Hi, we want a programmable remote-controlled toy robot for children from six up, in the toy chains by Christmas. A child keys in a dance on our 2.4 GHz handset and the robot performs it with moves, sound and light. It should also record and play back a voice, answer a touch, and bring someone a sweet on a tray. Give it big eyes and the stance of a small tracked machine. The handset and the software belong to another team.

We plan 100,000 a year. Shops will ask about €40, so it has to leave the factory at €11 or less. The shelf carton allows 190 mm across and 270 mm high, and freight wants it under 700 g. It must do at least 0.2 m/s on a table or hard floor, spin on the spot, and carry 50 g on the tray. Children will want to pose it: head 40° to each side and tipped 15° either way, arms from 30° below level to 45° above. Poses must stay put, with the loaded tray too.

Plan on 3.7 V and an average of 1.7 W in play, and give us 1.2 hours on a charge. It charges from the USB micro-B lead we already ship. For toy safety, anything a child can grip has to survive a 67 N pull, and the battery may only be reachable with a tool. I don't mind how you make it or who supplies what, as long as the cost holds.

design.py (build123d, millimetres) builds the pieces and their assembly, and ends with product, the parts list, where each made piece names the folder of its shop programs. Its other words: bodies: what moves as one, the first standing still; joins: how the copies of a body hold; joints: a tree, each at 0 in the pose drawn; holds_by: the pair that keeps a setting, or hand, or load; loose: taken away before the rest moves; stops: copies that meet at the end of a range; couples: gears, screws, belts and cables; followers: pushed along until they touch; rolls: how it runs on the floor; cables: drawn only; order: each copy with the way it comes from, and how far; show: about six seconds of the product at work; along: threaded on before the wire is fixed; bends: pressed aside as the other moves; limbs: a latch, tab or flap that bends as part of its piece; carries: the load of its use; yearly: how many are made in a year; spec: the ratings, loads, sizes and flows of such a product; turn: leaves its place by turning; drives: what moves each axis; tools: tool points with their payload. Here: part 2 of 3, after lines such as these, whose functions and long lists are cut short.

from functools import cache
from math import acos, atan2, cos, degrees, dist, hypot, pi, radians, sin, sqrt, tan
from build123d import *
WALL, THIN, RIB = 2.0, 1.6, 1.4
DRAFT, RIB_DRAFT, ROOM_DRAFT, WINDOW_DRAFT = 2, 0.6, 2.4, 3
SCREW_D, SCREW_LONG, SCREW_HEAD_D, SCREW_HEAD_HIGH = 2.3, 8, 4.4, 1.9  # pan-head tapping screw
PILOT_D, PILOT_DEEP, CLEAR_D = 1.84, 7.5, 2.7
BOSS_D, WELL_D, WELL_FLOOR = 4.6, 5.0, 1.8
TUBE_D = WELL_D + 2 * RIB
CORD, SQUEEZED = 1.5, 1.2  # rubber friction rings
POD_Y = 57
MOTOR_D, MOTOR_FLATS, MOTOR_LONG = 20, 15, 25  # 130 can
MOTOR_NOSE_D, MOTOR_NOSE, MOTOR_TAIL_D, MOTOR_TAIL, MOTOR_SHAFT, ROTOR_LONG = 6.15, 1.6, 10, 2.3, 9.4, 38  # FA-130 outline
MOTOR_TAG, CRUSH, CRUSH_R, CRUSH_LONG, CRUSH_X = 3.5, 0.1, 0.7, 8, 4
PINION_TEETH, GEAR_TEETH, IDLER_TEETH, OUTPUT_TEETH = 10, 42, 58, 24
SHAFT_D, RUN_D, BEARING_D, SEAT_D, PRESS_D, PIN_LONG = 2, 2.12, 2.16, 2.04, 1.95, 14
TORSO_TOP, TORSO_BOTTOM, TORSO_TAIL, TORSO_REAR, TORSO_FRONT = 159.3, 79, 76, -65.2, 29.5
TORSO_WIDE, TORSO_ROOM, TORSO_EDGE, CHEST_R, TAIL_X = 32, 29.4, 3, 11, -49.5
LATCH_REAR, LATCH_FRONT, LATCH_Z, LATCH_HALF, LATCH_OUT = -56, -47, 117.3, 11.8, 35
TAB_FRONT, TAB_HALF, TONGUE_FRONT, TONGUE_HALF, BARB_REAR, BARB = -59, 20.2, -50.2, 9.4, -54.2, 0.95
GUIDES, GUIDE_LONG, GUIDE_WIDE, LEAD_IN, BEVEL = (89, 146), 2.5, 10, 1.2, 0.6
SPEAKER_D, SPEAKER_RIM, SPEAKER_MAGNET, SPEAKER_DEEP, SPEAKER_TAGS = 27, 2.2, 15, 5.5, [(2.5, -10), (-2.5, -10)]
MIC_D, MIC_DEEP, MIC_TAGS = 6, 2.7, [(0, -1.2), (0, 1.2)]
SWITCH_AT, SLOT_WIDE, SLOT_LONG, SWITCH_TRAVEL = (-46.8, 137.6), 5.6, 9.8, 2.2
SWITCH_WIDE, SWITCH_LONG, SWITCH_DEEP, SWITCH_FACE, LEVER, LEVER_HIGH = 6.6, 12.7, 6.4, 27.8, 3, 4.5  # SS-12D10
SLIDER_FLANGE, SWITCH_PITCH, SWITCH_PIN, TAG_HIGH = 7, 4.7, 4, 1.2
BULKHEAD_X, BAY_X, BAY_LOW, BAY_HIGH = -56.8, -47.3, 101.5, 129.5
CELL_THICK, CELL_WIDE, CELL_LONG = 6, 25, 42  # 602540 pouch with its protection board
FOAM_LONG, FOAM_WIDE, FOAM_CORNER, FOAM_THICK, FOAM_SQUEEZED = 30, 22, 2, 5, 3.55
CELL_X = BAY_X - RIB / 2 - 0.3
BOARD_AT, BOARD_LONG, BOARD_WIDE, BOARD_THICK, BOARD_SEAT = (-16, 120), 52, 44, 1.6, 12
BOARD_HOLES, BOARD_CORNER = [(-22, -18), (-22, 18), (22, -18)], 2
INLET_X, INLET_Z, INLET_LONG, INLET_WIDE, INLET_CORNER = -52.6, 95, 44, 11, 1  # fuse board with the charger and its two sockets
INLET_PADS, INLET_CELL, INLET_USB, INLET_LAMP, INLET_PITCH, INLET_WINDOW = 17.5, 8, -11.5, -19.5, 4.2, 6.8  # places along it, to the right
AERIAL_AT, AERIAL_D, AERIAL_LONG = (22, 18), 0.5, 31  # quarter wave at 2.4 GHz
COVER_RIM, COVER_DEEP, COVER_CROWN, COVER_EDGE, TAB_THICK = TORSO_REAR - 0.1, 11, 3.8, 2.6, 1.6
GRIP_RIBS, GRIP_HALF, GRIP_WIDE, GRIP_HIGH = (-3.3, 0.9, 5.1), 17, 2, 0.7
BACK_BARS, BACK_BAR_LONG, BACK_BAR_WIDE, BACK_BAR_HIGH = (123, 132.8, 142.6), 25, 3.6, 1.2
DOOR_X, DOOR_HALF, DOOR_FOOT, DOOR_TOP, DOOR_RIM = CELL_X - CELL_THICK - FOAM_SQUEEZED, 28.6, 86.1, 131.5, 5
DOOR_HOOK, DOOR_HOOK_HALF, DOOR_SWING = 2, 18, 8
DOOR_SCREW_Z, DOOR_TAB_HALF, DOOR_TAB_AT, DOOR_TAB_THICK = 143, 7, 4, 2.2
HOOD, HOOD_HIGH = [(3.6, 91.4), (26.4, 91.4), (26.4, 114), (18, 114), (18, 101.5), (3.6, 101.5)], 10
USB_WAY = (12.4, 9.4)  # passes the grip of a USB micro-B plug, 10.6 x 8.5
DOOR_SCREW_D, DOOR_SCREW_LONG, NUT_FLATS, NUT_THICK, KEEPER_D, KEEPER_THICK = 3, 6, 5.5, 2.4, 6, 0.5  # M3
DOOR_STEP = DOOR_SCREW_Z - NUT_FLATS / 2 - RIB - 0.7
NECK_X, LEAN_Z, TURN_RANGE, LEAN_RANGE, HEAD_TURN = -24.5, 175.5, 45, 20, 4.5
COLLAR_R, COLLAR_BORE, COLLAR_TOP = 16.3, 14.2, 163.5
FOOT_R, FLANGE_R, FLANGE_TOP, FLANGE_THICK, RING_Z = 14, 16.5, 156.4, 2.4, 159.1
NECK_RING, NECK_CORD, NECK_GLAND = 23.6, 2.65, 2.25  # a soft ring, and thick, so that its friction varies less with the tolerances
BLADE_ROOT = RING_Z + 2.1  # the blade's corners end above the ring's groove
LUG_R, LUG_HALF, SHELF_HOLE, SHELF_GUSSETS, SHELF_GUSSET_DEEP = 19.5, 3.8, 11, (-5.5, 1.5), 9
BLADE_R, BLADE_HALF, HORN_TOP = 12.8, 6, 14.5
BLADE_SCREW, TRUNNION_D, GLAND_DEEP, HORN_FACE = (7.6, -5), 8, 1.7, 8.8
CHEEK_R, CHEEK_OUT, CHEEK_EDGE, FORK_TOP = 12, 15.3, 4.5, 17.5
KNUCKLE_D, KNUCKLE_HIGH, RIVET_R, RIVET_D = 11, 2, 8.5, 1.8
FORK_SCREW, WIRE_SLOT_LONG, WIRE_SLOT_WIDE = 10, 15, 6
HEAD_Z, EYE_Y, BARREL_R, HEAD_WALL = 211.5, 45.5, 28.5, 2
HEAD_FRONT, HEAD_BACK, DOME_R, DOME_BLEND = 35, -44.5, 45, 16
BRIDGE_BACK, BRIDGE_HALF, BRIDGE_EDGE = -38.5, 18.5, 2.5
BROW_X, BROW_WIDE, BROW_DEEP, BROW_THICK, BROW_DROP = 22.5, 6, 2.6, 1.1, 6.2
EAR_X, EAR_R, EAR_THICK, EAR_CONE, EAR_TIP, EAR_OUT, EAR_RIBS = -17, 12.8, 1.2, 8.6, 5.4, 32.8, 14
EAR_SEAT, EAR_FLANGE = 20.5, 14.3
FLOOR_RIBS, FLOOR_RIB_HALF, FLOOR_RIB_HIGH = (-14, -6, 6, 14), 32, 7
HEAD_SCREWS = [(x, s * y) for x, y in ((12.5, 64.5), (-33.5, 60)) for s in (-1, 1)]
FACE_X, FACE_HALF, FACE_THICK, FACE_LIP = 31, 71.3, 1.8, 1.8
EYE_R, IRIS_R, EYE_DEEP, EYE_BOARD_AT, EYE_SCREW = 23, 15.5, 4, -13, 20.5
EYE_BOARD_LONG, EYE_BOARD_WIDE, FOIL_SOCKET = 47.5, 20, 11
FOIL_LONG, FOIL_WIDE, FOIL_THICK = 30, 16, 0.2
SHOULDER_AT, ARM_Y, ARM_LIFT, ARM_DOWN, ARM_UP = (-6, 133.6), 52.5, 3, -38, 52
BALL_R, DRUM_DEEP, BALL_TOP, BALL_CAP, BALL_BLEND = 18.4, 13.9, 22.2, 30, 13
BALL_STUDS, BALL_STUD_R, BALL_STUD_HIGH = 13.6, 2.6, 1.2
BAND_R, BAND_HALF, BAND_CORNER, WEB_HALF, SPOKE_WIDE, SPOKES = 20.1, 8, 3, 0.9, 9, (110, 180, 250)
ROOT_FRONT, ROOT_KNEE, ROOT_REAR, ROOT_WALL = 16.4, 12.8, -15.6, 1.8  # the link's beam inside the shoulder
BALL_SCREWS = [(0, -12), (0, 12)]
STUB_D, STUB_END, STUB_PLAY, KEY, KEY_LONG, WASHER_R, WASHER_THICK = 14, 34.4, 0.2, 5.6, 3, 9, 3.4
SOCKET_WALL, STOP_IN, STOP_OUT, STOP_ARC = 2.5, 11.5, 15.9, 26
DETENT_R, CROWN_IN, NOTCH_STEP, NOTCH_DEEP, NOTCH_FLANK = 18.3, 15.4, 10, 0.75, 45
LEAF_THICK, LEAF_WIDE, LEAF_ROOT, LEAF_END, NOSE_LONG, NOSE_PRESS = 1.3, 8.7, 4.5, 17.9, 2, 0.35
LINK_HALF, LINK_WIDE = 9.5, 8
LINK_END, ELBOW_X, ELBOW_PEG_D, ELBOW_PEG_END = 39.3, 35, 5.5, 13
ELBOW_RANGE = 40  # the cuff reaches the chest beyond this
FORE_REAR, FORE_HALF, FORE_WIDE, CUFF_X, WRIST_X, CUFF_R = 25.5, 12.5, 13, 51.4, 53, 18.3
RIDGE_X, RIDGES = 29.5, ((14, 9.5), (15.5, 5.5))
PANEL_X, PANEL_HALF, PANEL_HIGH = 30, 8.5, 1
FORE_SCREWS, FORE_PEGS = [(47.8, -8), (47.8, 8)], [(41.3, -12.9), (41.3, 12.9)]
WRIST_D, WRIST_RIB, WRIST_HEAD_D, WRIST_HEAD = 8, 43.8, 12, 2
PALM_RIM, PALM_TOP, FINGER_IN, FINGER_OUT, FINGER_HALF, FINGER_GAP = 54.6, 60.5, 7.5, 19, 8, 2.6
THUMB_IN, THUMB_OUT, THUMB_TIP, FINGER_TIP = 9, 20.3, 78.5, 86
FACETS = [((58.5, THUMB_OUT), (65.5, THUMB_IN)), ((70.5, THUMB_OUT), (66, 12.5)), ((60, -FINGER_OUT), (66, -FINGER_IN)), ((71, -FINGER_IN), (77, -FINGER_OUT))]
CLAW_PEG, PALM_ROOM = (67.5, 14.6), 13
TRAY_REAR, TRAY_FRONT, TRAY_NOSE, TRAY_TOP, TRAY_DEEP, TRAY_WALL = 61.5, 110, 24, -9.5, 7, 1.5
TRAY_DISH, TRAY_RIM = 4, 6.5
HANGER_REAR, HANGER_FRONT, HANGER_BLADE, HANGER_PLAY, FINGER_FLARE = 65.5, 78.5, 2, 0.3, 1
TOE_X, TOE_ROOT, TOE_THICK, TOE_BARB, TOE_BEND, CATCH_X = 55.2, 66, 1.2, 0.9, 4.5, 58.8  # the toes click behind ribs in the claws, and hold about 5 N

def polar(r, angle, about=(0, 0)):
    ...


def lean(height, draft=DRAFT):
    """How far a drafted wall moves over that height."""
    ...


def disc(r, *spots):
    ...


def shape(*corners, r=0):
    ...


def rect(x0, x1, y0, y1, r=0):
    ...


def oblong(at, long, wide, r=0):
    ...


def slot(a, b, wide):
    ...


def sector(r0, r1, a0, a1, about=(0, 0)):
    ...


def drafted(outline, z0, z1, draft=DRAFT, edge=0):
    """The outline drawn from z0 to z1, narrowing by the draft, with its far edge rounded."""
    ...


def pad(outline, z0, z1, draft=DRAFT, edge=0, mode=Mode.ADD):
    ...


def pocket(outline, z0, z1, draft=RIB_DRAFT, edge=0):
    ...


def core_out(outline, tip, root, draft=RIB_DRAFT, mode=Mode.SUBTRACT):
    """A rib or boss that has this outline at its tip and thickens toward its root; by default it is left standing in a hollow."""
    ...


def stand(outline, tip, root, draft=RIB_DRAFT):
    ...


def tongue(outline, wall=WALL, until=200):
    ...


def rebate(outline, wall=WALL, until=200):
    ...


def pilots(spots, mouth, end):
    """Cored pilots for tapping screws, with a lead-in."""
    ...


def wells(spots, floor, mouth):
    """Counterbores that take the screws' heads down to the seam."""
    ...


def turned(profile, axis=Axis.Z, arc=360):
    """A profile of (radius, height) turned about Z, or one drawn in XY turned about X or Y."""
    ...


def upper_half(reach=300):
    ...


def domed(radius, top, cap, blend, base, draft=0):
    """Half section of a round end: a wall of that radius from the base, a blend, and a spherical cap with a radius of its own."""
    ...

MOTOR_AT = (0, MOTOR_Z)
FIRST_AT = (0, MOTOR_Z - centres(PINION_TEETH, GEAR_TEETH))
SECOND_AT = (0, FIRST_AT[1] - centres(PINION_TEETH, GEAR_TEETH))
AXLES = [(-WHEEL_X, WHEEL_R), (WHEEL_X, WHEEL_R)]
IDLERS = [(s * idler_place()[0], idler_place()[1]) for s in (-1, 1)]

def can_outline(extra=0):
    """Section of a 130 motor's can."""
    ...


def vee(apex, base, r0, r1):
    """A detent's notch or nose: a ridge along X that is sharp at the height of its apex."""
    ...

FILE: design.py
def cover_outline(inset=0):
    """The torso's section at its back: top and bottom are crowned by its draft."""
    half, top, bottom, crown = TORSO_WIDE - inset, TORSO_TOP - inset, TORSO_TAIL + inset, lean(TORSO_WIDE)
    with BuildSketch() as outline:
        with BuildLine():
            ThreePointArc((-half, bottom + crown), (0, bottom + 0.1), (half, bottom + crown))
            Line((half, bottom + crown), (half, top - crown))
            ThreePointArc((half, top - crown), (0, top - 0.1), (-half, top - crown))
            Line((-half, top - crown), (-half, bottom + crown))
        make_face()
        fillet(outline.vertices(), max(TORSO_EDGE + 0.2 - inset, 1))
    return outline.sketch


def cover_body(inset=0):
    middle, half = (TORSO_TOP + TORSO_TAIL) / 2, (TORSO_TOP - TORSO_TAIL) / 2
    radius = (half ** 2 + COVER_CROWN ** 2) / (2 * COVER_CROWN)
    with BuildPart() as body:
        pad(cover_outline(inset), 0, COVER_DEEP + 1, 0.8)
        with Locations((0, middle, COVER_DEEP - radius)):
            Cylinder(radius - inset, 80, rotation=(0, 90, 0), mode=Mode.INTERSECT)
        fillet(body.faces().sort_by(Axis.Z)[-1].edges(), max(COVER_EDGE - inset, 0.7))
    return body.part


def back_bars():
    """Both ends of each raised bar, and the height of the crown under it."""
    half = (BACK_BAR_LONG - BACK_BAR_WIDE) / 2
    return [(((-half, z), (half, z)), COVER_DEEP - COVER_CROWN * ((z - LATCH_Z) / (TORSO_TOP - LATCH_Z)) ** 2) for z in BACK_BARS]


@cache
def back_cover_skin():
    with BuildPart() as bars:
        for ends, top in back_bars():
            pad(slot(*ends, BACK_BAR_WIDE), top - 0.6, top + BACK_BAR_HIGH, 5, 1.1)
    with BuildPart() as skin:
        add(cover_body())
        add(bars.part)
    return skin.part


def cover_latch():
    """A ribbed grip with its barbed tongue, built flat: X rearward from the rim, Z outward from the flank."""
    tab, tip, barb = COVER_RIM - TAB_FRONT, COVER_RIM - TONGUE_FRONT, COVER_RIM - BARB_REAR
    with BuildPart() as latch:
        pad(rect(tab, 3, LATCH_Z - TAB_HALF, LATCH_Z + TAB_HALF, 2.5), -TAB_THICK, 0, 0)
        narrow = TONGUE_HALF - lean(tab + 1 - tip, 1)
        side = [(tab + 1, TONGUE_HALF), (tip + 2 * LEAD_IN, narrow), (tip, narrow - LEAD_IN)]  # its tip is pointed and bevelled
        pad(shape(*((x, LATCH_Z + z) for x, z in side), *((x, LATCH_Z - z) for x, z in reversed(side))), -TAB_THICK, 0, 0)
        ramp = (barb - 0.8, BARB + 0.1), (tip, -BEVEL)
        with BuildSketch(Plane.XZ.offset(-LATCH_Z)):
            add(shape((barb, -BEVEL), (barb, BARB + 0.1), *ramp))
        extrude(amount=TONGUE_HALF - 2, both=True)
        with BuildSketch(Plane.XZ.offset(-LATCH_Z)):
            add(shape(*ramp, (tip, BARB + 0.1)))
        extrude(amount=TONGUE_HALF, both=True, mode=Mode.SUBTRACT)
        for x in GRIP_RIBS:
            pad(slot((x, LATCH_Z - GRIP_HALF + 1), (x, LATCH_Z + GRIP_HALF - 1), GRIP_WIDE), -0.3, GRIP_HIGH, 5, 0.6)
    return latch.part


@cache
def make_back_cover():
    latch = cover_latch().moved(Plane((TORSO_WIDE - 0.05, 0, 0), (0, 0, 1), (-1, 0, 0)).location)
    latch = mirror(latch, Plane.YZ.offset(TORSO_WIDE - 0.05)).rotate(Axis((TORSO_WIDE, 0, 0), (0, 1, 0)), 0.6)
    with BuildPart() as cover:
        add(back_cover_skin())
        add(cover_body(THIN), mode=Mode.SUBTRACT)
        for ends, top in back_bars():  # cored from behind against sink
            pocket(slot(*ends, 2.2), top - THIN - 0.3, top - THIN + 0.7, 20)
        add([latch, mirror(latch, Plane.YZ, mode=Mode.PRIVATE)])
        for z, inward in ((TORSO_TOP - WALL - 0.9, -1), (TORSO_TAIL + WALL + 0.9, 1)):  # ribs that enter the torso
            for x in (-17, -6, 6, 17):
                pad(rect(x - 0.6, x + 0.6, z, z + inward * 3.5), 0, -3, RIB_DRAFT, 0.4)
                stand(rect(x - 0.6, x + 0.6, z - inward * 1.3, z + inward * 3.5), 0, COVER_DEEP - COVER_CROWN - 0.4)
    return cover.part


def hood_room():
    """Room under the battery door for the cell's plug and lead."""
    return drafted(shape(*HOOD, r=1.5), 0, HOOD_HIGH, edge=0.8)


def door_tab():
    return drafted(rect(-DOOR_TAB_HALF, DOOR_TAB_HALF, DOOR_TOP - 1, DOOR_SCREW_Z + 5), 0, DOOR_TAB_AT + DOOR_TAB_THICK, WINDOW_DRAFT)


@cache
def make_battery_door():
    """Hooks in at its foot and is screwed at its top; its flat presses the cell's foam, and the charging socket stands through it."""
    low, top = DOOR_FOOT + DOOR_HOOK + 1, DOOR_TAB_AT + DOOR_TAB_THICK
    with BuildSketch() as hood:
        offset(shape(*HOOD, r=1.5), THIN - 0.2)
    with BuildPart() as door:
        pad(rect(-DOOR_HALF, DOOR_HALF, low, DOOR_TOP, 2), 0, DOOR_RIM, 1)
        pad(rect(-DOOR_HOOK_HALF, DOOR_HOOK_HALF, DOOR_FOOT, low + 2, 1), 0, THIN, 1, 0.4)
        add(door_tab())
        pocket(rect(RIB - DOOR_HALF, DOOR_HALF - RIB, low - 3, DOOR_TOP - RIB, 1), DOOR_RIM, THIN, 1)
        pocket(rect(THIN - DOOR_TAB_HALF, DOOR_TAB_HALF - THIN, DOOR_TOP + 0.7, DOOR_STEP - THIN), top, THIN, 1)
        pocket(rect(-DOOR_HALF, DOOR_HALF, DOOR_STEP, DOOR_SCREW_Z + 9), 0, DOOR_TAB_AT, 1)  # steps over the nut's channel
        pad(hood.sketch, THIN, HOOD_HIGH + THIN, edge=2)
        add(hood_room(), mode=Mode.SUBTRACT)
        pocket(disc(KEEPER_D / 2 + 0.2, (0, DOOR_SCREW_Z)), DOOR_TAB_AT, DOOR_TAB_AT + KEEPER_THICK + 0.1, 0)
        pocket(disc(DOOR_SCREW_D / 2 + 0.2, (0, DOOR_SCREW_Z)), DOOR_TAB_AT, top, 0)
        pocket(oblong((INLET_USB, INLET_Z), *USB_WAY, 1.5), 0, THIN, 0)
        pocket(disc(0.8, (INLET_LAMP, INLET_Z)), 0, THIN, 0)
    return door.part


@cache
def make_switch_slider():
    wide, long, top = SLOT_WIDE - 0.4, SLOT_LONG - SWITCH_TRAVEL - 0.6, LATCH_OUT - SWITCH_FACE - 1.2
    with BuildPart() as slider:
        pad(oblong((0, 0), SLIDER_FLANGE, long), 0, 1.2, 0)  # flange behind the slot
        pad(oblong((0, 0), wide, long, 0.5), 1.2, top, RIB_DRAFT, 0.3)
        for y in (-2.25, -0.75, 0.75, 2.25):
            pad(oblong((0, y), wide - 0.9, 0.9), top, top + 0.4, 20)
        pocket(oblong((0, 0), LEVER + 0.1, LEVER + 0.1), 0, LEVER_HIGH, 0)
    return slider.part


# ---------------------------------------------------------------- neck

def foot_profile():
    """Half section of the foot that turns in the collar: ring groove, then the flange under the torso's top."""
    top, ring, flange = COLLAR_TOP - 0.3 - LEAN_Z, RING_Z - LEAN_Z, FLANGE_TOP - LEAN_Z
    groove, low = COLLAR_BORE - NECK_GLAND, flange - FLANGE_THICK
    return shape((0, top + 0.5), (FOOT_R, top), (FOOT_R, ring + 1.65), (groove, ring + 1.55), (groove, ring - 1.55), (FOOT_R, ring - 1.65), (FOOT_R, flange + 0.1),
                 (FLANGE_R, flange), (FLANGE_R, low + 0.1), (groove - THIN, low - 0.1), (0, low - 0.1))


def blade_outline(inset=0):
    def horn(y):
        return (HORN_FACE - 1.15 * inset - y * sin(radians(LEAN_RANGE))) / cos(radians(LEAN_RANGE))

    low, high = BLADE_R / 2, HORN_TOP + inset / 4
    with BuildSketch() as outline:
        Circle(BLADE_R - inset)
        add(rect(inset - BLADE_R, BLADE_R - inset, BLADE_ROOT - LEAN_Z, 0))
        add(shape((-horn(low), low), (horn(low), low), (horn(high), high), (-horn(high), high)))  # the horn leads the wires, and its flanks are the lean stops
    return outline.sketch


def blade_room():
    return drafted(blade_outline(WALL), 0, BLADE_HALF - WALL, WINDOW_DRAFT)


@cache
def neck_blade_skin():
    low = FLANGE_TOP - FLANGE_THICK - LEAN_Z
    with BuildPart() as skin:
        add(turned(foot_profile(), Axis.Y))
        upper_half()
        pad(blade_outline(), 0, BLADE_HALF, 1, 1.2)
        pad(oblong((0, low + FLANGE_THICK / 2), 2 * LUG_HALF, FLANGE_THICK - 0.3), FLANGE_R - 1.5, LUG_R, 0)  # turn stop lug
        wells([BLADE_SCREW], BLADE_HALF - 2.3, BLADE_HALF)
        pocket(disc(TRUNNION_D / 2 + SQUEEZED), BLADE_HALF, BLADE_HALF - GLAND_DEEP, 0)  # gland for the friction ring
        pocket(disc(TRUNNION_D / 2 + SQUEEZED + 0.3), BLADE_HALF, BLADE_HALF - 0.3, 45)
    return skin.part


@cache
def make_neck_blade():
    """Half of the neck's lower link; two of them face each other."""
    x, y = BLADE_SCREW
    top, bore, joint = COLLAR_TOP - LEAN_Z - 1.8, COLLAR_BORE - NECK_GLAND - THIN, BLADE_HALF - 2.3 - THIN
    with BuildPart() as room:
        add(turned(shape((0, top + 0.5), (bore, top), (bore, top - 12), (0, top - 12)), Axis.Y))
        upper_half()
        add(blade_room())
        core_out(slot((x, y), (x + 3, y), TUBE_D - 0.6), joint, BLADE_HALF)
        core_out(disc(TRUNNION_D / 2 + SQUEEZED + THIN), joint + 0.2, BLADE_HALF)
    with BuildPart() as half:
        add(neck_blade_skin())
        add(room.part, mode=Mode.SUBTRACT)
        stand(disc(BOSS_D / 2, (-x, y)), -joint, BLADE_HALF - 1)
        pilots([(-x, y)], -joint, BLADE_HALF - 1)
        pocket(disc(CLEAR_D / 2, BLADE_SCREW), joint, BLADE_HALF, 0)
        pocket(disc(TRUNNION_D / 2 + 0.07), joint, BLADE_HALF, 0)
    return half.part


def cheek_outline(inset=0, top=FORK_TOP + 9):
    with BuildSketch() as outline:
        Circle(CHEEK_R - inset)
        add(rect(inset - CHEEK_R, CHEEK_R - inset, 0, top))
    return outline.sketch


@cache
def neck_fork_skin():
    ball = (KNUCKLE_D ** 2 / 4 + KNUCKLE_HIGH ** 2) / (2 * KNUCKLE_HIGH)
    with BuildPart() as skin:
        pad(cheek_outline(), 0, CHEEK_OUT, 1, CHEEK_EDGE)
        pad(rect(-20, 20, -20, FORK_TOP), 0, 20, 0, mode=Mode.INTERSECT)
        with Locations((0, 0, CHEEK_OUT + KNUCKLE_HIGH - ball)):
            Sphere(ball, rotation=(0, 0, 90))
        pad(disc(RIVET_D / 2, *(polar(RIVET_R, a) for a in range(30, 360, 60))), CHEEK_OUT - 1.2, CHEEK_OUT + 0.5, 5, 0.6)
    return skin.part


@cache
def make_neck_fork():
    """One cheek of the neck's upper link; two of them face each other."""
    inner, ball = BLADE_HALF + 0.25, (KNUCKLE_D ** 2 / 4 + KNUCKLE_HIGH ** 2) / (2 * KNUCKLE_HIGH)
    tie, tip = FORK_TOP - PILOT_DEEP - 1.2, 2.3
    with BuildPart() as room:
        pad(cheek_outline(WALL), 0, CHEEK_OUT - WALL, 1, CHEEK_EDGE - WALL)
        pad(rect(-20, 20, -20, FORK_TOP - WALL), 0, 20, 1, mode=Mode.INTERSECT)
        for s in (-1, 1):  # the blade's horn ends the lean on these lands
            core_out(rect(s * (HORN_FACE + 0.05), s * 20, tie, FORK_TOP), 0, CHEEK_OUT, 1)
        core_out(rect(-BOSS_D / 2, BOSS_D / 2, tie, FORK_TOP), FORK_SCREW - BOSS_D / 2, CHEEK_OUT)
        core_out(rect(-CHEEK_R, CHEEK_R, tie, tie + WALL), inner, CHEEK_OUT)
        core_out(disc(TRUNNION_D / 2 + SQUEEZED), inner, CHEEK_OUT)
    with BuildPart() as half:
        add(neck_fork_skin())
        add(room.part, mode=Mode.SUBTRACT)
        pocket(disc(BLADE_R + 0.4), 0, inner)
        pocket(rect(-20, 20, -20, 0), 0, inner)
        pad(disc(TRUNNION_D / 2), inner, tip, 0, 0.4)  # trunnion
        pocket(disc(TRUNNION_D / 2 - WALL), tip, CHEEK_OUT + KNUCKLE_HIGH - 2.2)
        with BuildSketch(Plane.XZ.offset(-FORK_TOP)):
            SlotOverall(WIRE_SLOT_LONG, WIRE_SLOT_WIDE)  # the wires swing in this slot
        extrude(amount=WALL + 0.5, mode=Mode.SUBTRACT)
        with Locations(Plane((0, FORK_TOP, FORK_SCREW), z_dir=(0, 1, 0))):
            pilots([(0, 0)], 0, -PILOT_DEEP)
    return half.part


# ---------------------------------------------------------------- head

def brow_section(inset=0):
    """The recess round a barrel, as (radius, X)."""
    floor, half = BARREL_R - BROW_DEEP - inset, BROW_WIDE / 2 + 0.1 + inset
    flare = 0.4 + 1.5 * inset
    return shape((floor, BROW_X - half), (BARREL_R + 1, BROW_X - half - flare), (BARREL_R + 1, BROW_X + half + flare), (floor, BROW_X + half))


def barrels(inset, brow):
    """The two eye barrels, run on past the face."""
    with BuildSketch() as profile:
        add(mirror(domed(BARREL_R - inset, -HEAD_BACK - inset, DOME_R - inset, DOME_BLEND - inset, -HEAD_FRONT - 3), Plane.XZ, mode=Mode.PRIVATE))
        if brow:
            add(brow_section(inset), mode=Mode.SUBTRACT)
    barrel = turned(profile.sketch).rotate(Axis.Y, 90)
    return [barrel.moved(Location((0, s * EYE_Y))) for s in (-1, 1)]


def head_body(inset=0, brow=False):
    with BuildPart() as body:
        add(barrels(inset, brow))
        upper_half()
        pad(rect(BRIDGE_BACK + inset, HEAD_FRONT + 8, 6 - EYE_Y, EYE_Y - 6), 0, BRIDGE_HALF - inset, edge=max(BRIDGE_EDGE - inset, 0))
    return body.part


def head_seam(inset):
    """The shells' rim, run on past the face."""
    side = domed(BARREL_R - inset, -HEAD_BACK - inset, DOME_R - inset, DOME_BLEND - inset, -HEAD_FRONT - 3).rotate(Axis.Z, 90)
    with BuildSketch() as outline:
        with Locations((0, -EYE_Y), (0, EYE_Y)):
            add([side, mirror(side, Plane.XZ, mode=Mode.PRIVATE)])
        add(rect(BRIDGE_BACK + inset, HEAD_FRONT + 3, -EYE_Y, EYE_Y))
    return outline.sketch


def slice_of_head(x0, x1, mode=Mode.INTERSECT):
    pad(rect(x0, x1, -90, 90), 0, BARREL_R + 3, RIB_DRAFT, mode=mode)


@cache
def head_skin(upper):
    with BuildPart() as skin:
        add(head_body(brow=upper))
        slice_of_head(HEAD_BACK - 5, HEAD_FRONT)
        if not upper:
            wells(HEAD_SCREWS, WELL_FLOOR, BARREL_R)
            pad(oblong((0, 0), 2 * (CHEEK_OUT + THIN), 2 * (CHEEK_R + THIN), 1), BRIDGE_HALF, BRIDGE_HALF + 2)  # socket for the fork
            pocket(oblong((0, 0), 2 * CHEEK_OUT + 0.4, 2 * CHEEK_R + 0.4), BRIDGE_HALF + 2, BRIDGE_HALF, 2)
    return skin.part


def head_shell(upper):
    """What both shells share: the room, the groove for the face plate, and the ear holes."""
    with BuildPart() as opening:
        add(head_body(HEAD_WALL + FACE_LIP))
        slice_of_head(FACE_X - 3, HEAD_FRONT + 2)
    with BuildPart() as groove:
        add(head_body(HEAD_WALL))
        slice_of_head(FACE_X - 0.4, FACE_X + FACE_THICK + 0.4)
    with BuildPart() as room:
        add(head_body(HEAD_WALL, upper))
        slice_of_head(HEAD_BACK - 5, FACE_X - 0.4 - RIB + 0.3)
        core_out(disc((BOSS_D if upper else TUBE_D) / 2, *HEAD_SCREWS), 0, BARREL_R)
        for x, y in HEAD_SCREWS:  # gussets tie the bosses to the wall
            core_out(rect(x - 0.6, x + 0.6, y, 1.25 * y), 2.5, BARREL_R)
        for x in (EAR_X - 5, EAR_X + 5):  # these ribs back the ear caps
            for s in (-1, 1):
                core_out(rect(x - 0.6, x + 0.6, s * (EYE_Y + EAR_SEAT - 5), s * (EYE_Y + EAR_SEAT - 0.3)), 6, BARREL_R)
        for x in () if upper else FLOOR_RIBS:  # these ribs carry the neck's moment into the barrels
            core_out(oblong((x, 0), 1.2, 2 * FLOOR_RIB_HALF), BRIDGE_HALF - HEAD_WALL - FLOOR_RIB_HIGH, BARREL_R)
    with BuildPart() as shell:
        add(head_skin(upper))
        for hollow in (room, opening, groove):
            add(hollow.part, mode=Mode.SUBTRACT)
        (tongue if upper else rebate)(head_seam, HEAD_WALL, BROW_X - BROW_WIDE)
        with Locations(*((EAR_X, s * (EYE_Y + BARREL_R - 2), 0) for s in (-1, 1))):
            Cylinder(EAR_R + 0.1, 2 * (BARREL_R - 2 - EAR_SEAT), rotation=(90, 0, 0), mode=Mode.SUBTRACT)
    return shell.part


@cache
def make_head_upper():
    with BuildPart() as shell:
        add(head_shell(True))
        pilots(HEAD_SCREWS, 0, 14)
    return shell.part


@cache
def make_head_lower():
    with BuildPart() as shell:
        add(head_shell(False))
        pocket(disc(CLEAR_D / 2, *HEAD_SCREWS), 0, WELL_FLOOR, 0)
        pocket(disc(CLEAR_D / 2, (-FORK_SCREW, 0), (FORK_SCREW, 0)), BRIDGE_HALF - HEAD_WALL, BRIDGE_HALF, 0)
        reach = (WIRE_SLOT_LONG - WIRE_SLOT_WIDE) / 2
        pocket(slot((0, -reach), (0, reach), WIRE_SLOT_WIDE + 1), BRIDGE_HALF - HEAD_WALL, BRIDGE_HALF, 0)
        with BuildSketch(Plane.XZ.offset(EYE_Y + BARREL_R - 3), Plane.XZ.offset(-EYE_Y - BARREL_R - 1)):  # the brow bands end in these notches
            with Locations((BROW_X, 0)):
                SlotOverall(2 * BROW_DROP + 0.3, BROW_WIDE + 0.3, rotation=90)
        extrude(amount=4, mode=Mode.SUBTRACT)
    return shell.part


@cache
def make_brow_band():
    """Lies in a barrel's recess; Z runs along the barrel, X outward."""
    floor = BARREL_R - BROW_DEEP + 0.05
    end = 180 - degrees(atan2(BRIDGE_HALF + 0.1, sqrt(floor ** 2 - BRIDGE_HALF ** 2)))
    with BuildPart() as band:
        extrude(sector(floor, floor + BROW_THICK, -20, end), amount=BROW_WIDE / 2, both=True)
        with BuildSketch(Plane.YZ):
            with Locations((BARREL_R - BROW_DROP, 0)):
                SlotOverall(2 * BARREL_R, BROW_WIDE)
            with Locations((BARREL_R, 0)):
                Rectangle(BARREL_R, BROW_WIDE)
        extrude(amount=BARREL_R, both=True, mode=Mode.INTERSECT)
    return band.part


def ear_body(inset=0):
    """Z runs outward from the barrel's axis, X along the barrel; the top follows the barrel."""
    base = BARREL_R + EAR_THICK - inset
    with BuildPart() as body:
        Cylinder(base, 4 * EAR_R, rotation=(0, 90, 0))
        pad(disc(EAR_R - inset), EAR_SEAT, base + 1, 1, mode=Mode.INTERSECT)
        add(turned(shape((0, base - 1.5), (EAR_CONE + 0.3 - inset / 2, base - 1.5),
                         (EAR_TIP - inset / 2, EAR_OUT - 0.7 - inset), (EAR_TIP - 0.3 - inset / 2, EAR_OUT - inset), (0, EAR_OUT - inset))))
    return body.part


@cache
def ear_cap_skin():
    base = BARREL_R + EAR_THICK - 1.4
    with BuildPart() as ribs:
        with PolarLocations(EAR_CONE - 1, EAR_RIBS):
            Box(6, 1.5, EAR_OUT, align=(Align.CENTER, Align.CENTER, Align.MIN))
        add(turned(shape((0, base), (EAR_CONE + 0.9, base), (EAR_TIP + 0.5, EAR_OUT - 0.5), (0, EAR_OUT - 0.5))), mode=Mode.INTERSECT)
    with BuildPart() as skin:
        add(ear_body())
        add(ribs.part)
        pad(oblong((0, 0), 2 * EAR_R + 1, 2 * EAR_FLANGE, 7), EAR_SEAT, EAR_SEAT + RIB, 0)  # flange, trapped behind the shells' wall
    return skin.part


@cache
def make_ear_cap():
    with BuildPart() as ear:
        add(ear_cap_skin())
        add(ear_body(THIN), mode=Mode.SUBTRACT)
    return ear.part


# ---------------------------------------------------------------- face: X across, Y up, Z forward

EYES = [(-EYE_Y, 0), (EYE_Y, 0)]
EYE_SCREWS = [(x, s * EYE_SCREW) for x, _ in EYES for s in (-1, 1)]


def eye_cups(back=0):
    """The hollows round the eyes; with back, the same that much further in."""
    cup = turned(shape((0, FACE_THICK + 1), (EYE_R + back, FACE_THICK + 1), (EYE_R + back, FACE_THICK - back / 2),
                       (IRIS_R + 2 + back / 2, -EYE_DEEP - back), (0, -EYE_DEEP - back)))
    return [cup.moved(Location(eye)) for eye in EYES]


@cache
def make_face_plate():
    inset = HEAD_WALL + 0.25
    with BuildPart() as cups:
        add(eye_cups(THIN))
        pocket(rect(-90, 90, -40, 40), 0.5, 9, 0)
    with BuildPart() as plate:
        with BuildSketch():
            add(disc(BARREL_R - inset, *EYES))
            Rectangle(2 * EYE_Y, 2 * (BRIDGE_HALF - inset))
            Rectangle(2 * FACE_HALF, 2 * BARREL_R, mode=Mode.INTERSECT)  # flats that leave room for the gate
        extrude(amount=FACE_THICK)
        add(cups.part)
        stand(disc(BOSS_D / 2, *EYE_SCREWS), EYE_BOARD_AT, 0)
        add(eye_cups(), mode=Mode.SUBTRACT)
        pocket(disc(IRIS_R, *EYES), 0, -EYE_DEEP - THIN, 0)
        pilots(EYE_SCREWS, EYE_BOARD_AT, EYE_BOARD_AT + PILOT_DEEP + 0.5)
        for y in (-5, 0, 5):
            pad(slot((-9, y), (9, y), 2.4), FACE_THICK, FACE_THICK + 0.7, 5, 0.5)
    return plate.part


@cache
def eye_lens_skin():
    seat = -EYE_DEEP - THIN - EYE_BOARD_AT - 0.1
    with BuildPart() as skin:
        add(turned(domed(IRIS_R - 0.2, seat + 6, 45, 2.5, 0, 1)))
        pad(disc(IRIS_R + 1.4), 0, seat, 1)
    return skin.part


@cache
def make_eye_lens():
    """Stands on the eye board, which holds its shoulder against the face plate."""
    seat = -EYE_DEEP - THIN - EYE_BOARD_AT - 0.1
    with BuildPart() as lens:
        add(eye_lens_skin())
        add(turned(domed(IRIS_R - 0.2 - RIB, seat + 6 - RIB, 45 - RIB, 2.5 - RIB, 0, 1)), mode=Mode.SUBTRACT)
        pocket(disc(IRIS_R), 0, seat - RIB, 1)
    return lens.part


@cache
def make_eye_board():
    with BuildPart() as board:
        with BuildSketch():
            SlotOverall(EYE_BOARD_LONG, EYE_BOARD_WIDE)
            add(disc(CLEAR_D / 2, (-EYE_SCREW, 0), (EYE_SCREW, 0)), mode=Mode.SUBTRACT)
        extrude(amount=BOARD_THICK)
    return board.part


# ---------------------------------------------------------------- arms

def link_window(wall=BALL_R, play=0.1):
    """The notch for the link in a wall whose outer face is at that X."""
    half = LINK_HALF + lean(LINK_WIDE, WINDOW_DRAFT)
    return drafted(rect(wall - 6, wall + 4, -half, half), 0, LINK_WIDE + play, WINDOW_DRAFT)


def straight_stop():
    return link_window(FORE_REAR, 0.03)


def ball_notches():
    """Where the upper arm's link and spokes pass between the two shoulder shells."""
    add(link_window(), mode=Mode.SUBTRACT)
    for angle in SPOKES:
        pocket(oblong((BALL_R, 0), 6.4, SPOKE_WIDE + 0.4).rotate(Axis.Z, angle), 0, WEB_HALF, 0)


@cache
def shoulder_drum_skin():
    stub, key = ARM_Y - STUB_END, ARM_Y - STUB_END + KEY_LONG
    with BuildPart() as skin:
        pad(disc(BALL_R), 0, DRUM_DEEP, edge=1)
        pad(disc(STUB_D / 2), DRUM_DEEP, stub, 0.5, 0.4)  # journal
        pad(oblong((0, 0), KEY, KEY, 0.6), stub, key, 0, 0.4)  # square key for the detent spring
        pad(sector(STOP_IN, STOP_OUT, 180 - STOP_ARC / 2, 180 + STOP_ARC / 2), DRUM_DEEP, DRUM_DEEP + SOCKET_WALL + 0.2, 0, 0.3)  # stop lug
        pilots([(0, 0)], key, key - PILOT_DEEP)
        wells(BALL_SCREWS, WEB_HALF + WELL_FLOOR, DRUM_DEEP)
    return skin.part


@cache
def make_shoulder_drum():
    stub = ARM_Y - STUB_END
    with BuildPart() as room:
        pad(disc(BALL_R - THIN), 0, DRUM_DEEP - THIN)
        pad(disc(STUB_D / 2 - THIN), DRUM_DEEP - THIN, stub - THIN)
        core_out(disc(BOSS_D / 2), stub + KEY_LONG - PILOT_DEEP - 1.3, stub)
        for x, y in BALL_SCREWS:
            core_out(slot((x, y), (x, 1.3 * y), TUBE_D), WEB_HALF, DRUM_DEEP)
    with BuildPart() as drum:
        add(shoulder_drum_skin())
        add(room.part, mode=Mode.SUBTRACT)
        pocket(disc(CLEAR_D / 2, *BALL_SCREWS), WEB_HALF, DRUM_DEEP, 0)
        ball_notches()
    return drum.part


@cache
def shoulder_dome_skin():
    centre = BALL_TOP - BALL_CAP + sqrt((BALL_CAP - BALL_BLEND) ** 2 - (BALL_R - 0.3 - BALL_BLEND) ** 2)
    slope = degrees(acos((BALL_STUDS - BALL_R + 0.3 + BALL_BLEND) / BALL_BLEND))
    r, z = polar(BALL_BLEND + BALL_STUD_HIGH - BALL_STUD_R, slope, (BALL_R - 0.3 - BALL_BLEND, centre))
    with BuildPart() as skin:
        add(turned(domed(BALL_R, BALL_TOP, BALL_CAP, BALL_BLEND, 0, DRAFT)).rotate(Axis.Z, 30))
        with Locations((0, 0, z)), PolarLocations(r, 6):
            Sphere(BALL_STUD_R, rotation=(0, 90, 90))
    return skin.part


@cache
def make_shoulder_dome():
    with BuildPart() as room:
        add(turned(domed(BALL_R - THIN, BALL_TOP - THIN, BALL_CAP - THIN, BALL_BLEND - THIN, 0, DRAFT)))
    with BuildPart() as dome:
        add(shoulder_dome_skin())
        add(room.part, mode=Mode.SUBTRACT)
        with BuildPart(mode=Mode.PRIVATE) as bosses:
            stand(disc(BOSS_D / 2, *BALL_SCREWS), -WEB_HALF, BALL_TOP)
            add(turned(domed(BALL_R - 0.8, BALL_TOP - 0.8, BALL_CAP - 0.8, BALL_BLEND - 0.8, -2, DRAFT)), mode=Mode.INTERSECT)
        add(bosses.part)
        pilots(BALL_SCREWS, -WEB_HALF, 14)
        ball_notches()
    return dome.part


def link_side(inset=0):
    """The link seen from above, drawn out across the arm."""
    with BuildPart() as link:
        with BuildSketch(Plane.XZ):
            add(slot((-BALL_R, 0), (LINK_END - LINK_WIDE, 0), 2 * (LINK_WIDE - inset)))
            if inset:
                end = LINK_END - inset
                add(shape((0, 0), (0, -12), (end + 4, -12), (end + 4, -inset), (end + 0.05, -inset), (end, 0)))
        extrude(amount=LINK_HALF + 1, both=True)
    return link.part


@cache
def upper_arm_channel():
    with BuildPart() as channel:
        add(link_side(THIN))
        pad(rect(ROOT_FRONT + THIN, 50, THIN - LINK_HALF, LINK_HALF - THIN), -LINK_WIDE - 1, LINK_WIDE, RIB_DRAFT, mode=Mode.INTERSECT)
    return channel.part


def link_outline(inset, front):
    """The link from the side; inside the shoulder it tapers to the rear spoke, so that the shells hold it at both rims."""
    side = [(front, LINK_HALF - inset), (ROOT_KNEE, LINK_HALF - inset), (ROOT_REAR + inset, SPOKE_WIDE / 2 - inset)]
    return shape(*side, *((x, -y) for x, y in reversed(side)))


@cache
def make_upper_arm():
    """The black link, with the half ring that wraps the back of the shoulder."""
    with BuildPart() as band:
        pad(sector(BALL_R + 0.2, BAND_R, 90, 270), 0, BAND_HALF, 1, 0.5)
        with BuildSketch(Plane.XZ):
            add(rect(-2 * BAND_R, -0.2, -BAND_HALF - 0.1, BAND_HALF + 0.1, BAND_CORNER))
        extrude(amount=2 * BAND_R, both=True, mode=Mode.INTERSECT)
    with BuildPart() as arm:
        pad(link_outline(0, 50), 0, LINK_WIDE, 1)
        fillet(arm.edges().group_by(Axis.Z)[-1].filter_by(Axis.X), 1)
        add(link_side(), mode=Mode.INTERSECT)
        pocket(link_outline(ROOT_WALL, ROOT_FRONT), LINK_WIDE, WEB_HALF)
        add(band.part)
        pad(disc(BALL_R - THIN - 0.3), 0, WEB_HALF, 0)
        for angle in SPOKES:
            pad(rect(10, BALL_R + 0.5, -SPOKE_WIDE / 2, SPOKE_WIDE / 2).rotate(Axis.Z, angle), 0, WEB_HALF, 0)
        pocket(disc(BOSS_D / 2 + 0.15, *BALL_SCREWS), 0, WEB_HALF, 0)
        mirror(about=Plane.XY)
        with Locations((ELBOW_X, 0, 0)):
            Cylinder(ELBOW_PEG_D / 2, 2 * ELBOW_PEG_END, rotation=(90, 0, 0))  # elbow pegs
        chamfer(arm.edges().filter_by(lambda e: abs(e.center().Y) > ELBOW_PEG_END - 0.01 and e.center().X > FORE_REAR), 0.4)
        add(upper_arm_channel(), mode=Mode.SUBTRACT)
    return arm.part

@cache
def forearm_skin(outer):
    with BuildPart() as skin:
        add(turned(rect(CUFF_X - 1, WRIST_X + 1, 0, CUFF_R), Axis.X))
        pad(rect(CUFF_X, WRIST_X, -20, 20), 0, 20, RIB_DRAFT, mode=Mode.INTERSECT)
        pad(rect(FORE_REAR, WRIST_X + 4, -FORE_HALF, FORE_HALF, 2.5), 0, FORE_WIDE, edge=2)
        for high, wide in RIDGES:
            pad(rect(RIDGE_X + high - RIDGES[0][0], WRIST_X + 4, -high, high, 2.5), 0, wide, edge=1.4)
        if outer:
            pad(rect(PANEL_X, WRIST_X + 4, -PANEL_HALF, PANEL_HALF, 2.5), FORE_WIDE - 0.2, FORE_WIDE + PANEL_HIGH, 20, 0.8)
        else:
            wells(FORE_SCREWS, WELL_FLOOR, FORE_WIDE)
        pad(rect(0, WRIST_X, -30, 30), 0, 20, RIB_DRAFT, mode=Mode.INTERSECT)
    return skin.part


def forearm_half(outer):
    """What both halves share: the room, the wrist's two bearings and the elbow's seats."""
    wall = LINK_HALF + SQUEEZED
    with BuildPart() as room:
        pad(rect(FORE_REAR + THIN, CUFF_X, -wall, wall, 1), 0, FORE_WIDE - THIN)
        core_out(rect(WRIST_RIB, WRIST_RIB + RIB, -20, 20), 0, FORE_WIDE)
        post, y = (BOSS_D if outer else TUBE_D) / 2, FORE_SCREWS[1][1]
        for s in (-1, 1):
            core_out(rect(WRIST_RIB + 0.5, CUFF_X + 1, s * (y - post), s * 2 * y), 0, FORE_WIDE)
            for high, wide in RIDGES if outer else RIDGES[1:]:  # the ridges are hollow beside the screw posts
                pad(rect(WRIST_RIB + RIB, CUFF_X, s * (y + post), s * (high - THIN)), 0, wide - THIN, 1)
    with BuildPart() as half:
        add(forearm_skin(outer))
        add(room.part, mode=Mode.SUBTRACT)
        with Locations((WRIST_X - 4, 0, 0)):
            Cylinder(WRIST_D / 2 + 0.12, 14, rotation=(0, 90, 0), mode=Mode.SUBTRACT)
        with Locations((ELBOW_X, 0, 0)):
            Cylinder(ELBOW_PEG_D / 2 + 0.12, 2 * ELBOW_PEG_END + 0.5, rotation=(90, 0, 0), mode=Mode.SUBTRACT)
    return half.part


@cache
def make_forearm_outer():
    with BuildPart() as half:
        add(forearm_half(True))
        add(straight_stop(), mode=Mode.SUBTRACT)  # its edge stops the elbow straight
        pilots(FORE_SCREWS, 0, FORE_WIDE - 2)
        pocket(disc(1.05, *FORE_PEGS), 0, 2.8, 0)
    return half.part


def elbow_window():
    """The link swings into this notch of the inner half, and stops on its edge."""
    turn, wall = radians(ELBOW_RANGE), FORE_WIDE - THIN
    stop = ELBOW_X + LINK_WIDE / sin(turn) - wall / tan(turn) + lean(wall, WINDOW_DRAFT)
    half = LINK_HALF + 0.2 + lean(FORE_WIDE, WINDOW_DRAFT)
    return drafted(rect(FORE_REAR - 0.5, stop, -half, half), 0, FORE_WIDE + 0.3, WINDOW_DRAFT)


@cache
def make_forearm_inner():
    with BuildPart() as half:
        add(forearm_half(False))
        add(elbow_window(), mode=Mode.SUBTRACT)
        pocket(disc(CLEAR_D / 2, *FORE_SCREWS), 0, WELL_FLOOR, 0)
        pad(disc(1, *FORE_PEGS), 0, -2.4, 0, 0.4)
    return half.part


def thumb_outline():
    return shape((PALM_RIM, 14), (PALM_RIM + 1, THUMB_IN), (THUMB_TIP - 4.5, THUMB_IN), (THUMB_TIP, 13.5),
                 (THUMB_TIP - 5.5, THUMB_OUT), (PALM_TOP - 1.5, THUMB_OUT), (PALM_RIM, 16.5))


def finger_outline():
    return shape((PALM_RIM, -14), (PALM_RIM, -16.5), (PALM_TOP - 1.5, -FINGER_OUT), (FINGER_TIP - 5.5, -FINGER_OUT), (FINGER_TIP, -13),
                 (FINGER_TIP - 5.5, -FINGER_IN), (PALM_RIM + 1, -FINGER_IN))


def palm_profile(inset=0):
    with BuildSketch() as profile:
        with BuildLine():
            back, rim, top = WRIST_X - 0.1 + inset, PALM_RIM - inset, PALM_TOP - inset
            sag = PALM_TOP - PALM_RIM
            ball = (CUFF_R ** 2 + sag ** 2) / (2 * sag) - inset
            r = CUFF_R if not inset else PALM_ROOM
            edge = (top - ball + sqrt(ball ** 2 - r ** 2), r)
            Polyline((top, 0), (back, 0), (back + 0.03 * r, r), edge)
            RadiusArc(edge, (top, 0), ball)
        make_face()
    return profile.sketch


@cache
def claw_skin():
    head = WRIST_RIB - SQUEEZED
    with BuildPart() as skin:
        add(turned(palm_profile(), Axis.X))
        add(turned(shape((head - WRIST_HEAD, 0), (WRIST_X + 1, 0), (WRIST_X + 1, WRIST_D / 2), (head, WRIST_D / 2),
                         (head - 0.05, WRIST_HEAD_D / 2), (head - WRIST_HEAD + 0.3, WRIST_HEAD_D / 2)), Axis.X))  # headed wrist peg
        upper_half()
        pad(thumb_outline(), 0, FINGER_HALF, 1)
        pad(finger_outline(), 0, FINGER_HALF, 1)
        for a, b in FACETS:
            pocket(slot(a, b, 0.7), FINGER_HALF + 0.05, FINGER_HALF - 0.2, 35)
            for x, y in (a, b):  # the grooves run on across the fingers' outer faces
                if y in (THUMB_OUT, -FINGER_OUT) and x > PALM_TOP - 1:
                    core_out(disc(0.35, (x, y)), 0, FINGER_HALF, 1.5)
    return skin.part


def claw_half():
    head, toe, ledge, gap = WRIST_RIB - SQUEEZED, TOE_X - 0.3, TRAY_TOP - 0.4, FINGER_GAP / 2
    with BuildPart() as room:
        add(turned(palm_profile(THIN), Axis.X))
        add(turned(rect(head - WRIST_HEAD + THIN, WRIST_X + 2.5, 0, WRIST_D / 2 - THIN), Axis.X))
        upper_half()
        for outline, root in ((thumb_outline(), (THUMB_IN + THIN, 15.4)), (finger_outline(), (TRAY_TOP - 2, -15.4))):
            with BuildSketch() as hollow:
                offset(outline, -THIN, kind=Kind.INTERSECTION)
                add(rect(PALM_TOP - 0.5, 99, -30, 30), mode=Mode.INTERSECT)
                add(rect(WRIST_X + 0.1 + THIN, PALM_TOP, *root))
            pad(hollow.sketch, 0, FINGER_HALF - THIN, 1)
        core_out(disc(BOSS_D / 2, CLAW_PEG), 0, FINGER_HALF)
        core_out(rect(CATCH_X, CATCH_X + RIB, -FINGER_OUT, -FINGER_IN), 0, FINGER_HALF)  # the tray's toe clicks behind this rib
        core_out(rect(CATCH_X, HANGER_REAR, ledge, -FINGER_IN), 0, FINGER_HALF)
    with BuildPart() as half:
        add(claw_skin())
        add(room.part, mode=Mode.SUBTRACT)
        palm = HANGER_REAR - 0.3
        pocket(shape((toe, ledge), (toe, -25), (99, -25), (99, -5), (palm, -5), (palm, ledge + 1), (palm - 1.5, ledge)), 0, gap, 0)  # gap between the two lower fingers
        pocket(rect(TOE_X + 1, CATCH_X, -25, ledge), 0, gap + TOE_BARB, 0)
        with BuildSketch(Plane.XZ):  # the gap's mouth is flared
            add(shape((FINGER_TIP - 5, gap), (FINGER_TIP + 1, gap), (FINGER_TIP + 1, gap + 1.2 * FINGER_FLARE)))
        extrude(amount=FINGER_OUT + 1, mode=Mode.SUBTRACT)
    return half.part


@cache
def make_claw_right():
    with BuildPart() as half:
        add(claw_half())
        pocket(disc(1.15, CLAW_PEG), 0, FINGER_HALF - THIN, 0.5)
    return half.part


@cache
def make_claw_left():
    with BuildPart() as half:
        add(claw_half())
        pad(disc(1.1, CLAW_PEG), 0, -2.8, 0, 0.4)
        mirror(about=Plane.XY, mode=Mode.REPLACE)
    return half.part


def washer_outline():
    with BuildSketch() as outline:
        Circle(WASHER_R)
        add(rect(LEAF_ROOT, WASHER_R, -WASHER_R, WASHER_R), mode=Mode.SUBTRACT)
    return outline.sketch


@cache
def make_detent_spring():
    """A flat leaf keyed on the shoulder's stub; its nose clicks over the socket's notches."""
    apex = -STUB_PLAY - NOTCH_DEEP - NOSE_PRESS
    with BuildPart() as spring:
        add(vee(apex, 0, LEAF_END - NOSE_LONG, LEAF_END))
        pocket(rect(0, 20, -5, 5), apex + 0.15, apex - 1, 0)
        with BuildSketch():
            add(washer_outline())
            add(shape((LEAF_ROOT, -LEAF_WIDE / 2), (LEAF_END, -LEAF_WIDE / 4), (LEAF_END, LEAF_WIDE / 4), (LEAF_ROOT, LEAF_WIDE / 2)))
            fillet(ShapeList(v for v in vertices() if abs(v.X - LEAF_ROOT) < 0.01 and abs(v.Y) < LEAF_WIDE / 2 + 0.01), 1.5)
            add(oblong((0, 0), KEY + 0.1, KEY + 0.1, 0.4), mode=Mode.SUBTRACT)
        extrude(amount=LEAF_THICK, dir=(0, 0, 1))
    return spring.part


@cache
def make_shoulder_washer():
    """Clamps the detent spring on the stub, and keeps the arm in its socket."""
    with BuildPart() as washer:
        pad(washer_outline(), 0, WASHER_THICK, 1)
        pocket(oblong((0, 0), KEY + 0.15, KEY + 0.15, 0.4), 0, KEY_LONG - LEAF_THICK + 0.2, 0)
        pocket(disc(CLEAR_D / 2), 0, WASHER_THICK, 0)
    return washer.part


def tray_outline(inset=0):
    side = ARM_Y - FINGER_HALF - HANGER_PLAY
    with BuildSketch() as outline:
        add(shape((TRAY_REAR, -side), (FINGER_TIP + 3, -side), (TRAY_FRONT, -TRAY_NOSE), (TRAY_FRONT, TRAY_NOSE), (FINGER_TIP + 3, side), (TRAY_REAR, side)))
        if inset:
            offset(amount=-inset, kind=Kind.INTERSECTION)
        fillet(outline.vertices(), max(4 - inset, 2))
    return outline.sketch


def toe_outline(s):
    """A pointed leaf behind the hanger's blade, with a ridge on its outer side."""
    out = HANGER_BLADE / 2
    ridge, flank = CATCH_X - 1.1, TOE_BARB / tan(radians(32))
    corners = [(TOE_X, out - TOE_THICK), (TOE_X, out - 0.4), (ridge - 0.3, out + TOE_BARB), (ridge, out + TOE_BARB), (ridge + flank, out),
               (TOE_ROOT + 4, out), (TOE_ROOT + 4, -out), (TOE_ROOT + 2.5, -out), (TOE_ROOT - 1, out - TOE_THICK)]
    return shape(*((x, s * (ARM_Y + y)) for x, y in corners))


@cache
def tray_skin():
    """X along the arms, Y across, Z up from its lower rim."""
    top, blade = TRAY_DEEP - TRAY_TOP - FINGER_IN + TRAY_WALL, HANGER_BLADE / 2
    with BuildPart() as hangers:  # over the inner fingers
        for s in (-1, 1):
            pad(rect(TRAY_REAR, HANGER_FRONT + 2, s * (ARM_Y - FINGER_HALF - TRAY_WALL - 0.6), s * (ARM_Y + blade)), 0, top, 0.5)
        pad(rect(HANGER_REAR + 2, HANGER_FRONT + 0.5, -99, 99), 0, top, 4, mode=Mode.INTERSECT)
    with BuildPart() as skin:
        pad(tray_outline(), 0, TRAY_DEEP, edge=0.8)
        pocket(tray_outline(TRAY_RIM), TRAY_DEEP, TRAY_DEEP - TRAY_DISH, 12)
        add(hangers.part)
        for s in (-1, 1):  # each blade's toe hooks under the palm
            pad(toe_outline(s), 0, TRAY_DEEP - 0.5, 0.5)
        with BuildSketch(Plane.XZ):
            add(shape((TOE_X, TRAY_DEEP - 2), (TOE_X + 2, TRAY_DEEP), (TOE_X, TRAY_DEEP)))
        extrude(amount=ARM_Y + 5, both=True, mode=Mode.SUBTRACT)
    return skin.part


@cache
def make_tray():
    with BuildPart() as room:
        pad(tray_outline(TRAY_WALL), 0, TRAY_DEEP - TRAY_WALL)
        pocket(tray_outline(TRAY_RIM - TRAY_WALL), TRAY_DEEP, TRAY_DEEP - TRAY_DISH - TRAY_WALL, 12)
    with BuildPart() as tray:
        add(tray_skin())
        add(room.part, mode=Mode.SUBTRACT)
        for s in (-1, 1):
            pocket(rect(TRAY_REAR + 3, HANGER_FRONT + 1, s * (ARM_Y - FINGER_HALF - HANGER_PLAY), s * (ARM_Y - HANGER_BLADE / 2)), 0, TRAY_DEEP - TRAY_TOP - FINGER_IN, 0.5)
    return tray.part


# ---------------------------------------------------------------- boards, foam pad and bought parts

@cache
def make_main_board():
    with BuildPart() as board:
        with BuildSketch():
            RectangleRounded(BOARD_LONG, BOARD_WIDE, BOARD_CORNER)
            add(disc(CLEAR_D / 2, *BOARD_HOLES), mode=Mode.SUBTRACT)
        extrude(amount=BOARD_THICK)
    return board.part


@cache
def make_fuse_board():
    with BuildPart() as board:
        with BuildSketch():
            RectangleRounded(INLET_LONG, INLET_WIDE, INLET_CORNER)
        extrude(amount=BOARD_THICK)
    return board.part


@cache
def make_foam_pad():
    with BuildPart() as foam:
        with BuildSketch():
            RectangleRounded(FOAM_LONG, FOAM_WIDE, FOAM_CORNER)
        extrude(amount=FOAM_THICK)
    return foam.part


@cache
def make_screw(long=SCREW_LONG):
    with BuildPart() as screw:
        add(turned(shape((0, -long), (0.25, -long), (SCREW_D / 2, 0.8 * SCREW_D - long), (SCREW_D / 2, 0), (SCREW_HEAD_D / 2, 0),
                         (SCREW_HEAD_D / 2, 1.1), (SCREW_HEAD_D / 3, SCREW_HEAD_HIGH), (0, SCREW_HEAD_HIGH))))
        for long, wide in ((2.4, 0.55), (0.55, 2.4)):
            pocket(oblong((0, 0), long, wide), SCREW_HEAD_HIGH, SCREW_HEAD_HIGH - 1, 0)
    return screw.part


@cache
def make_door_screw():
    r = DOOR_SCREW_D / 2
    with BuildPart() as screw:
        add(turned(shape((0, -DOOR_SCREW_LONG), (r - 0.35, -DOOR_SCREW_LONG), (r, 0.35 - DOOR_SCREW_LONG), (r, 0), (2.8, 0), (2.8, 1.1), (1.6, 2.4), (0, 2.4))))
        for long, wide in ((3, 0.7), (0.7, 3)):
            pocket(oblong((0, 0), long, wide), 2.4, 1, 0)
    return screw.part


@cache
def make_door_nut():
    with BuildPart() as nut:
        with BuildSketch():
            RegularPolygon(NUT_FLATS / 2, 6, major_radius=False)
            Circle(DOOR_SCREW_D / 2, mode=Mode.SUBTRACT)
        extrude(amount=NUT_THICK)
    return nut.part


@cache
def make_door_washer():
    """Grips the door screw's thread, so that the screw stays in the door."""
    with BuildPart() as washer:
        with BuildSketch():
            Circle(KEEPER_D / 2)
            Circle(DOOR_SCREW_D / 2 - 0.04, mode=Mode.SUBTRACT)
        extrude(amount=KEEPER_THICK)
    return washer.part


@cache
def make_gear_pin():
    with BuildPart() as pin:
        Cylinder(SHAFT_D / 2, PIN_LONG, align=(Align.CENTER, Align.CENTER, Align.MIN))
        chamfer(pin.edges().filter_by(GeomType.CIRCLE), 0.2)
    return pin.part


@cache
def make_ring(inner, cord=CORD):
    with BuildPart() as ring:
        Torus((inner + cord) / 2, cord / 2)
    return ring.part


@cache
def make_motor():
    with BuildPart() as motor:
        pad(can_outline(), 0, -MOTOR_LONG, 0)
        pad(disc(MOTOR_NOSE_D / 2), 0, MOTOR_NOSE, 0)
        pad(disc(MOTOR_TAIL_D / 2), -MOTOR_LONG, -MOTOR_LONG - MOTOR_TAIL, 0)
        for x in (-MOTOR_TAG, MOTOR_TAG):
            pad(oblong((x, MOTOR_FLATS / 2), 1.6, 3), 1.8 - MOTOR_LONG, 2.2 - MOTOR_LONG, 0)
        pocket(disc(SHAFT_D / 2 + 0.03), MOTOR_NOSE, -MOTOR_LONG - MOTOR_TAIL, 0)
    return motor.part


@cache
def make_motor_shaft():
    with BuildPart() as shaft:
        pad(disc(SHAFT_D / 2), MOTOR_SHAFT - ROTOR_LONG, MOTOR_SHAFT, 0)
        chamfer(shaft.edges().group_by(Axis.Z)[-1], 0.2)
    return shaft.part


@cache
def make_battery():
    with BuildPart() as cell:
        Box(CELL_LONG, CELL_WIDE, CELL_THICK, align=(Align.CENTER, Align.CENTER, Align.MIN))
        fillet(cell.edges().filter_by(Axis.X), 1.5)
    return cell.part


@cache
def make_speaker():
    r = SPEAKER_D / 2
    with BuildPart() as speaker:
        add(turned(shape((0, -1.2), (5, -1.6), (r - 1.5, -0.5), (r - 1.5, 0), (r, 0), (r, -SPEAKER_RIM),
                         (SPEAKER_MAGNET / 2, -SPEAKER_RIM - 1), (SPEAKER_MAGNET / 2, -SPEAKER_DEEP), (0, -SPEAKER_DEEP))))
        pad(disc(1, *SPEAKER_TAGS), -SPEAKER_RIM, -SPEAKER_RIM - TAG_HIGH, 0)
    return speaker.part


@cache
def make_microphone():
    with BuildPart() as mic:
        pad(disc(MIC_D / 2), 0, -MIC_DEEP, 0, 0.3)
        pad(disc(0.7, *MIC_TAGS), -MIC_DEEP, -MIC_DEEP - TAG_HIGH, 0)
    return mic.part


@cache
def make_switch():
    with BuildPart() as switch:
        pad(oblong((0, 0), SWITCH_WIDE, SWITCH_LONG), 0, -SWITCH_DEEP, 0)
        for y in (-SWITCH_PITCH, 0, SWITCH_PITCH):
            pad(oblong((0, y), 1.3, 0.8), -SWITCH_DEEP, -SWITCH_DEEP - SWITCH_PIN, 0)
        pocket(oblong((0, 0), LEVER + 0.1, LEVER + SWITCH_TRAVEL), 0, -2, 0)
    return switch.part


@cache
def make_switch_lever():
    with BuildPart() as lever:
        pad(oblong((0, 0), LEVER, LEVER), -1.95, LEVER_HIGH + 0.2, 0)
    return lever.part


@cache
def make_aerial():
    with BuildPart() as aerial:
        pad(disc(AERIAL_D / 2), 0, AERIAL_LONG, 0)
    return aerial.part


@cache
def make_touch_foil():
    with BuildPart() as foil:
        pad(oblong((0, 0), FOIL_LONG, FOIL_WIDE, 2), 0, -FOIL_THICK, 0)
    return foil.part


# ---------------------------------------------------------------- places

def frame(origin, x, z):
    return Plane(origin, x, z).location


def spot(place, x=0, y=0, z=0):
    return [round(v, 3) for v in (place * Pos(x, y, z)).position]


def way(place, x=0, y=0, z=0):
    return [round(v, 5) for v in (place * Pos(x, y, z)).position - place.position]


def meshed(at, count, driver_at, driver_count, driver_turn):
    """How far a gear is turned so that its teeth fall between its driver's."""
    toward = degrees(atan2(at[1] - driver_at[1], at[0] - driver_at[0]))
    return toward + 180 + 180 / count - (driver_turn - toward) * driver_count / count


FIRST_TURN = meshed(FIRST_AT, GEAR_TEETH, MOTOR_AT, PINION_TEETH, 0)
SECOND_TURN = meshed(SECOND_AT, GEAR_TEETH, FIRST_AT, PINION_TEETH, FIRST_TURN)
IDLER_TURNS = [meshed(at, IDLER_TEETH, SECOND_AT, PINION_TEETH, SECOND_TURN) for at in IDLERS]
OUTPUT_TURNS = [meshed(at, OUTPUT_TEETH, idler, IDLER_TEETH, turn) for at, idler, turn in zip(AXLES, IDLERS, IDLER_TURNS)]

SIDES = (-1, 1)  # right, then left
OVER, ROUND = Rot(180, 0, 0), Rot(0, 180, 0)
TORSO = frame((0, 0, 0), (1, 0, 0), (0, -1, 0))
LEFT = TORSO * ROUND
COVER = frame((COVER_RIM, 0, 0), (0, -1, 0), (-1, 0, 0))
BOARD = TORSO * Pos(*BOARD_AT, -BOARD_SEAT)
INLET = frame((INLET_X, 0, INLET_Z), (0, -1, 0), (-1, 0, 0))
DOOR = frame((DOOR_X, 0, 0), (0, -1, 0), (-1, 0, 0))
DOOR_TAB = DOOR * Pos(0, DOOR_SCREW_Z, DOOR_TAB_AT)
BATTERY = frame((CELL_X, 0, (BAY_LOW + BAY_HIGH) / 2), (0, -1, 0), (-1, 0, 0))
PODS = [frame((0, s * POD_Y, 0), (-s, 0, 0), (0, s, 0)) for s in SIDES]
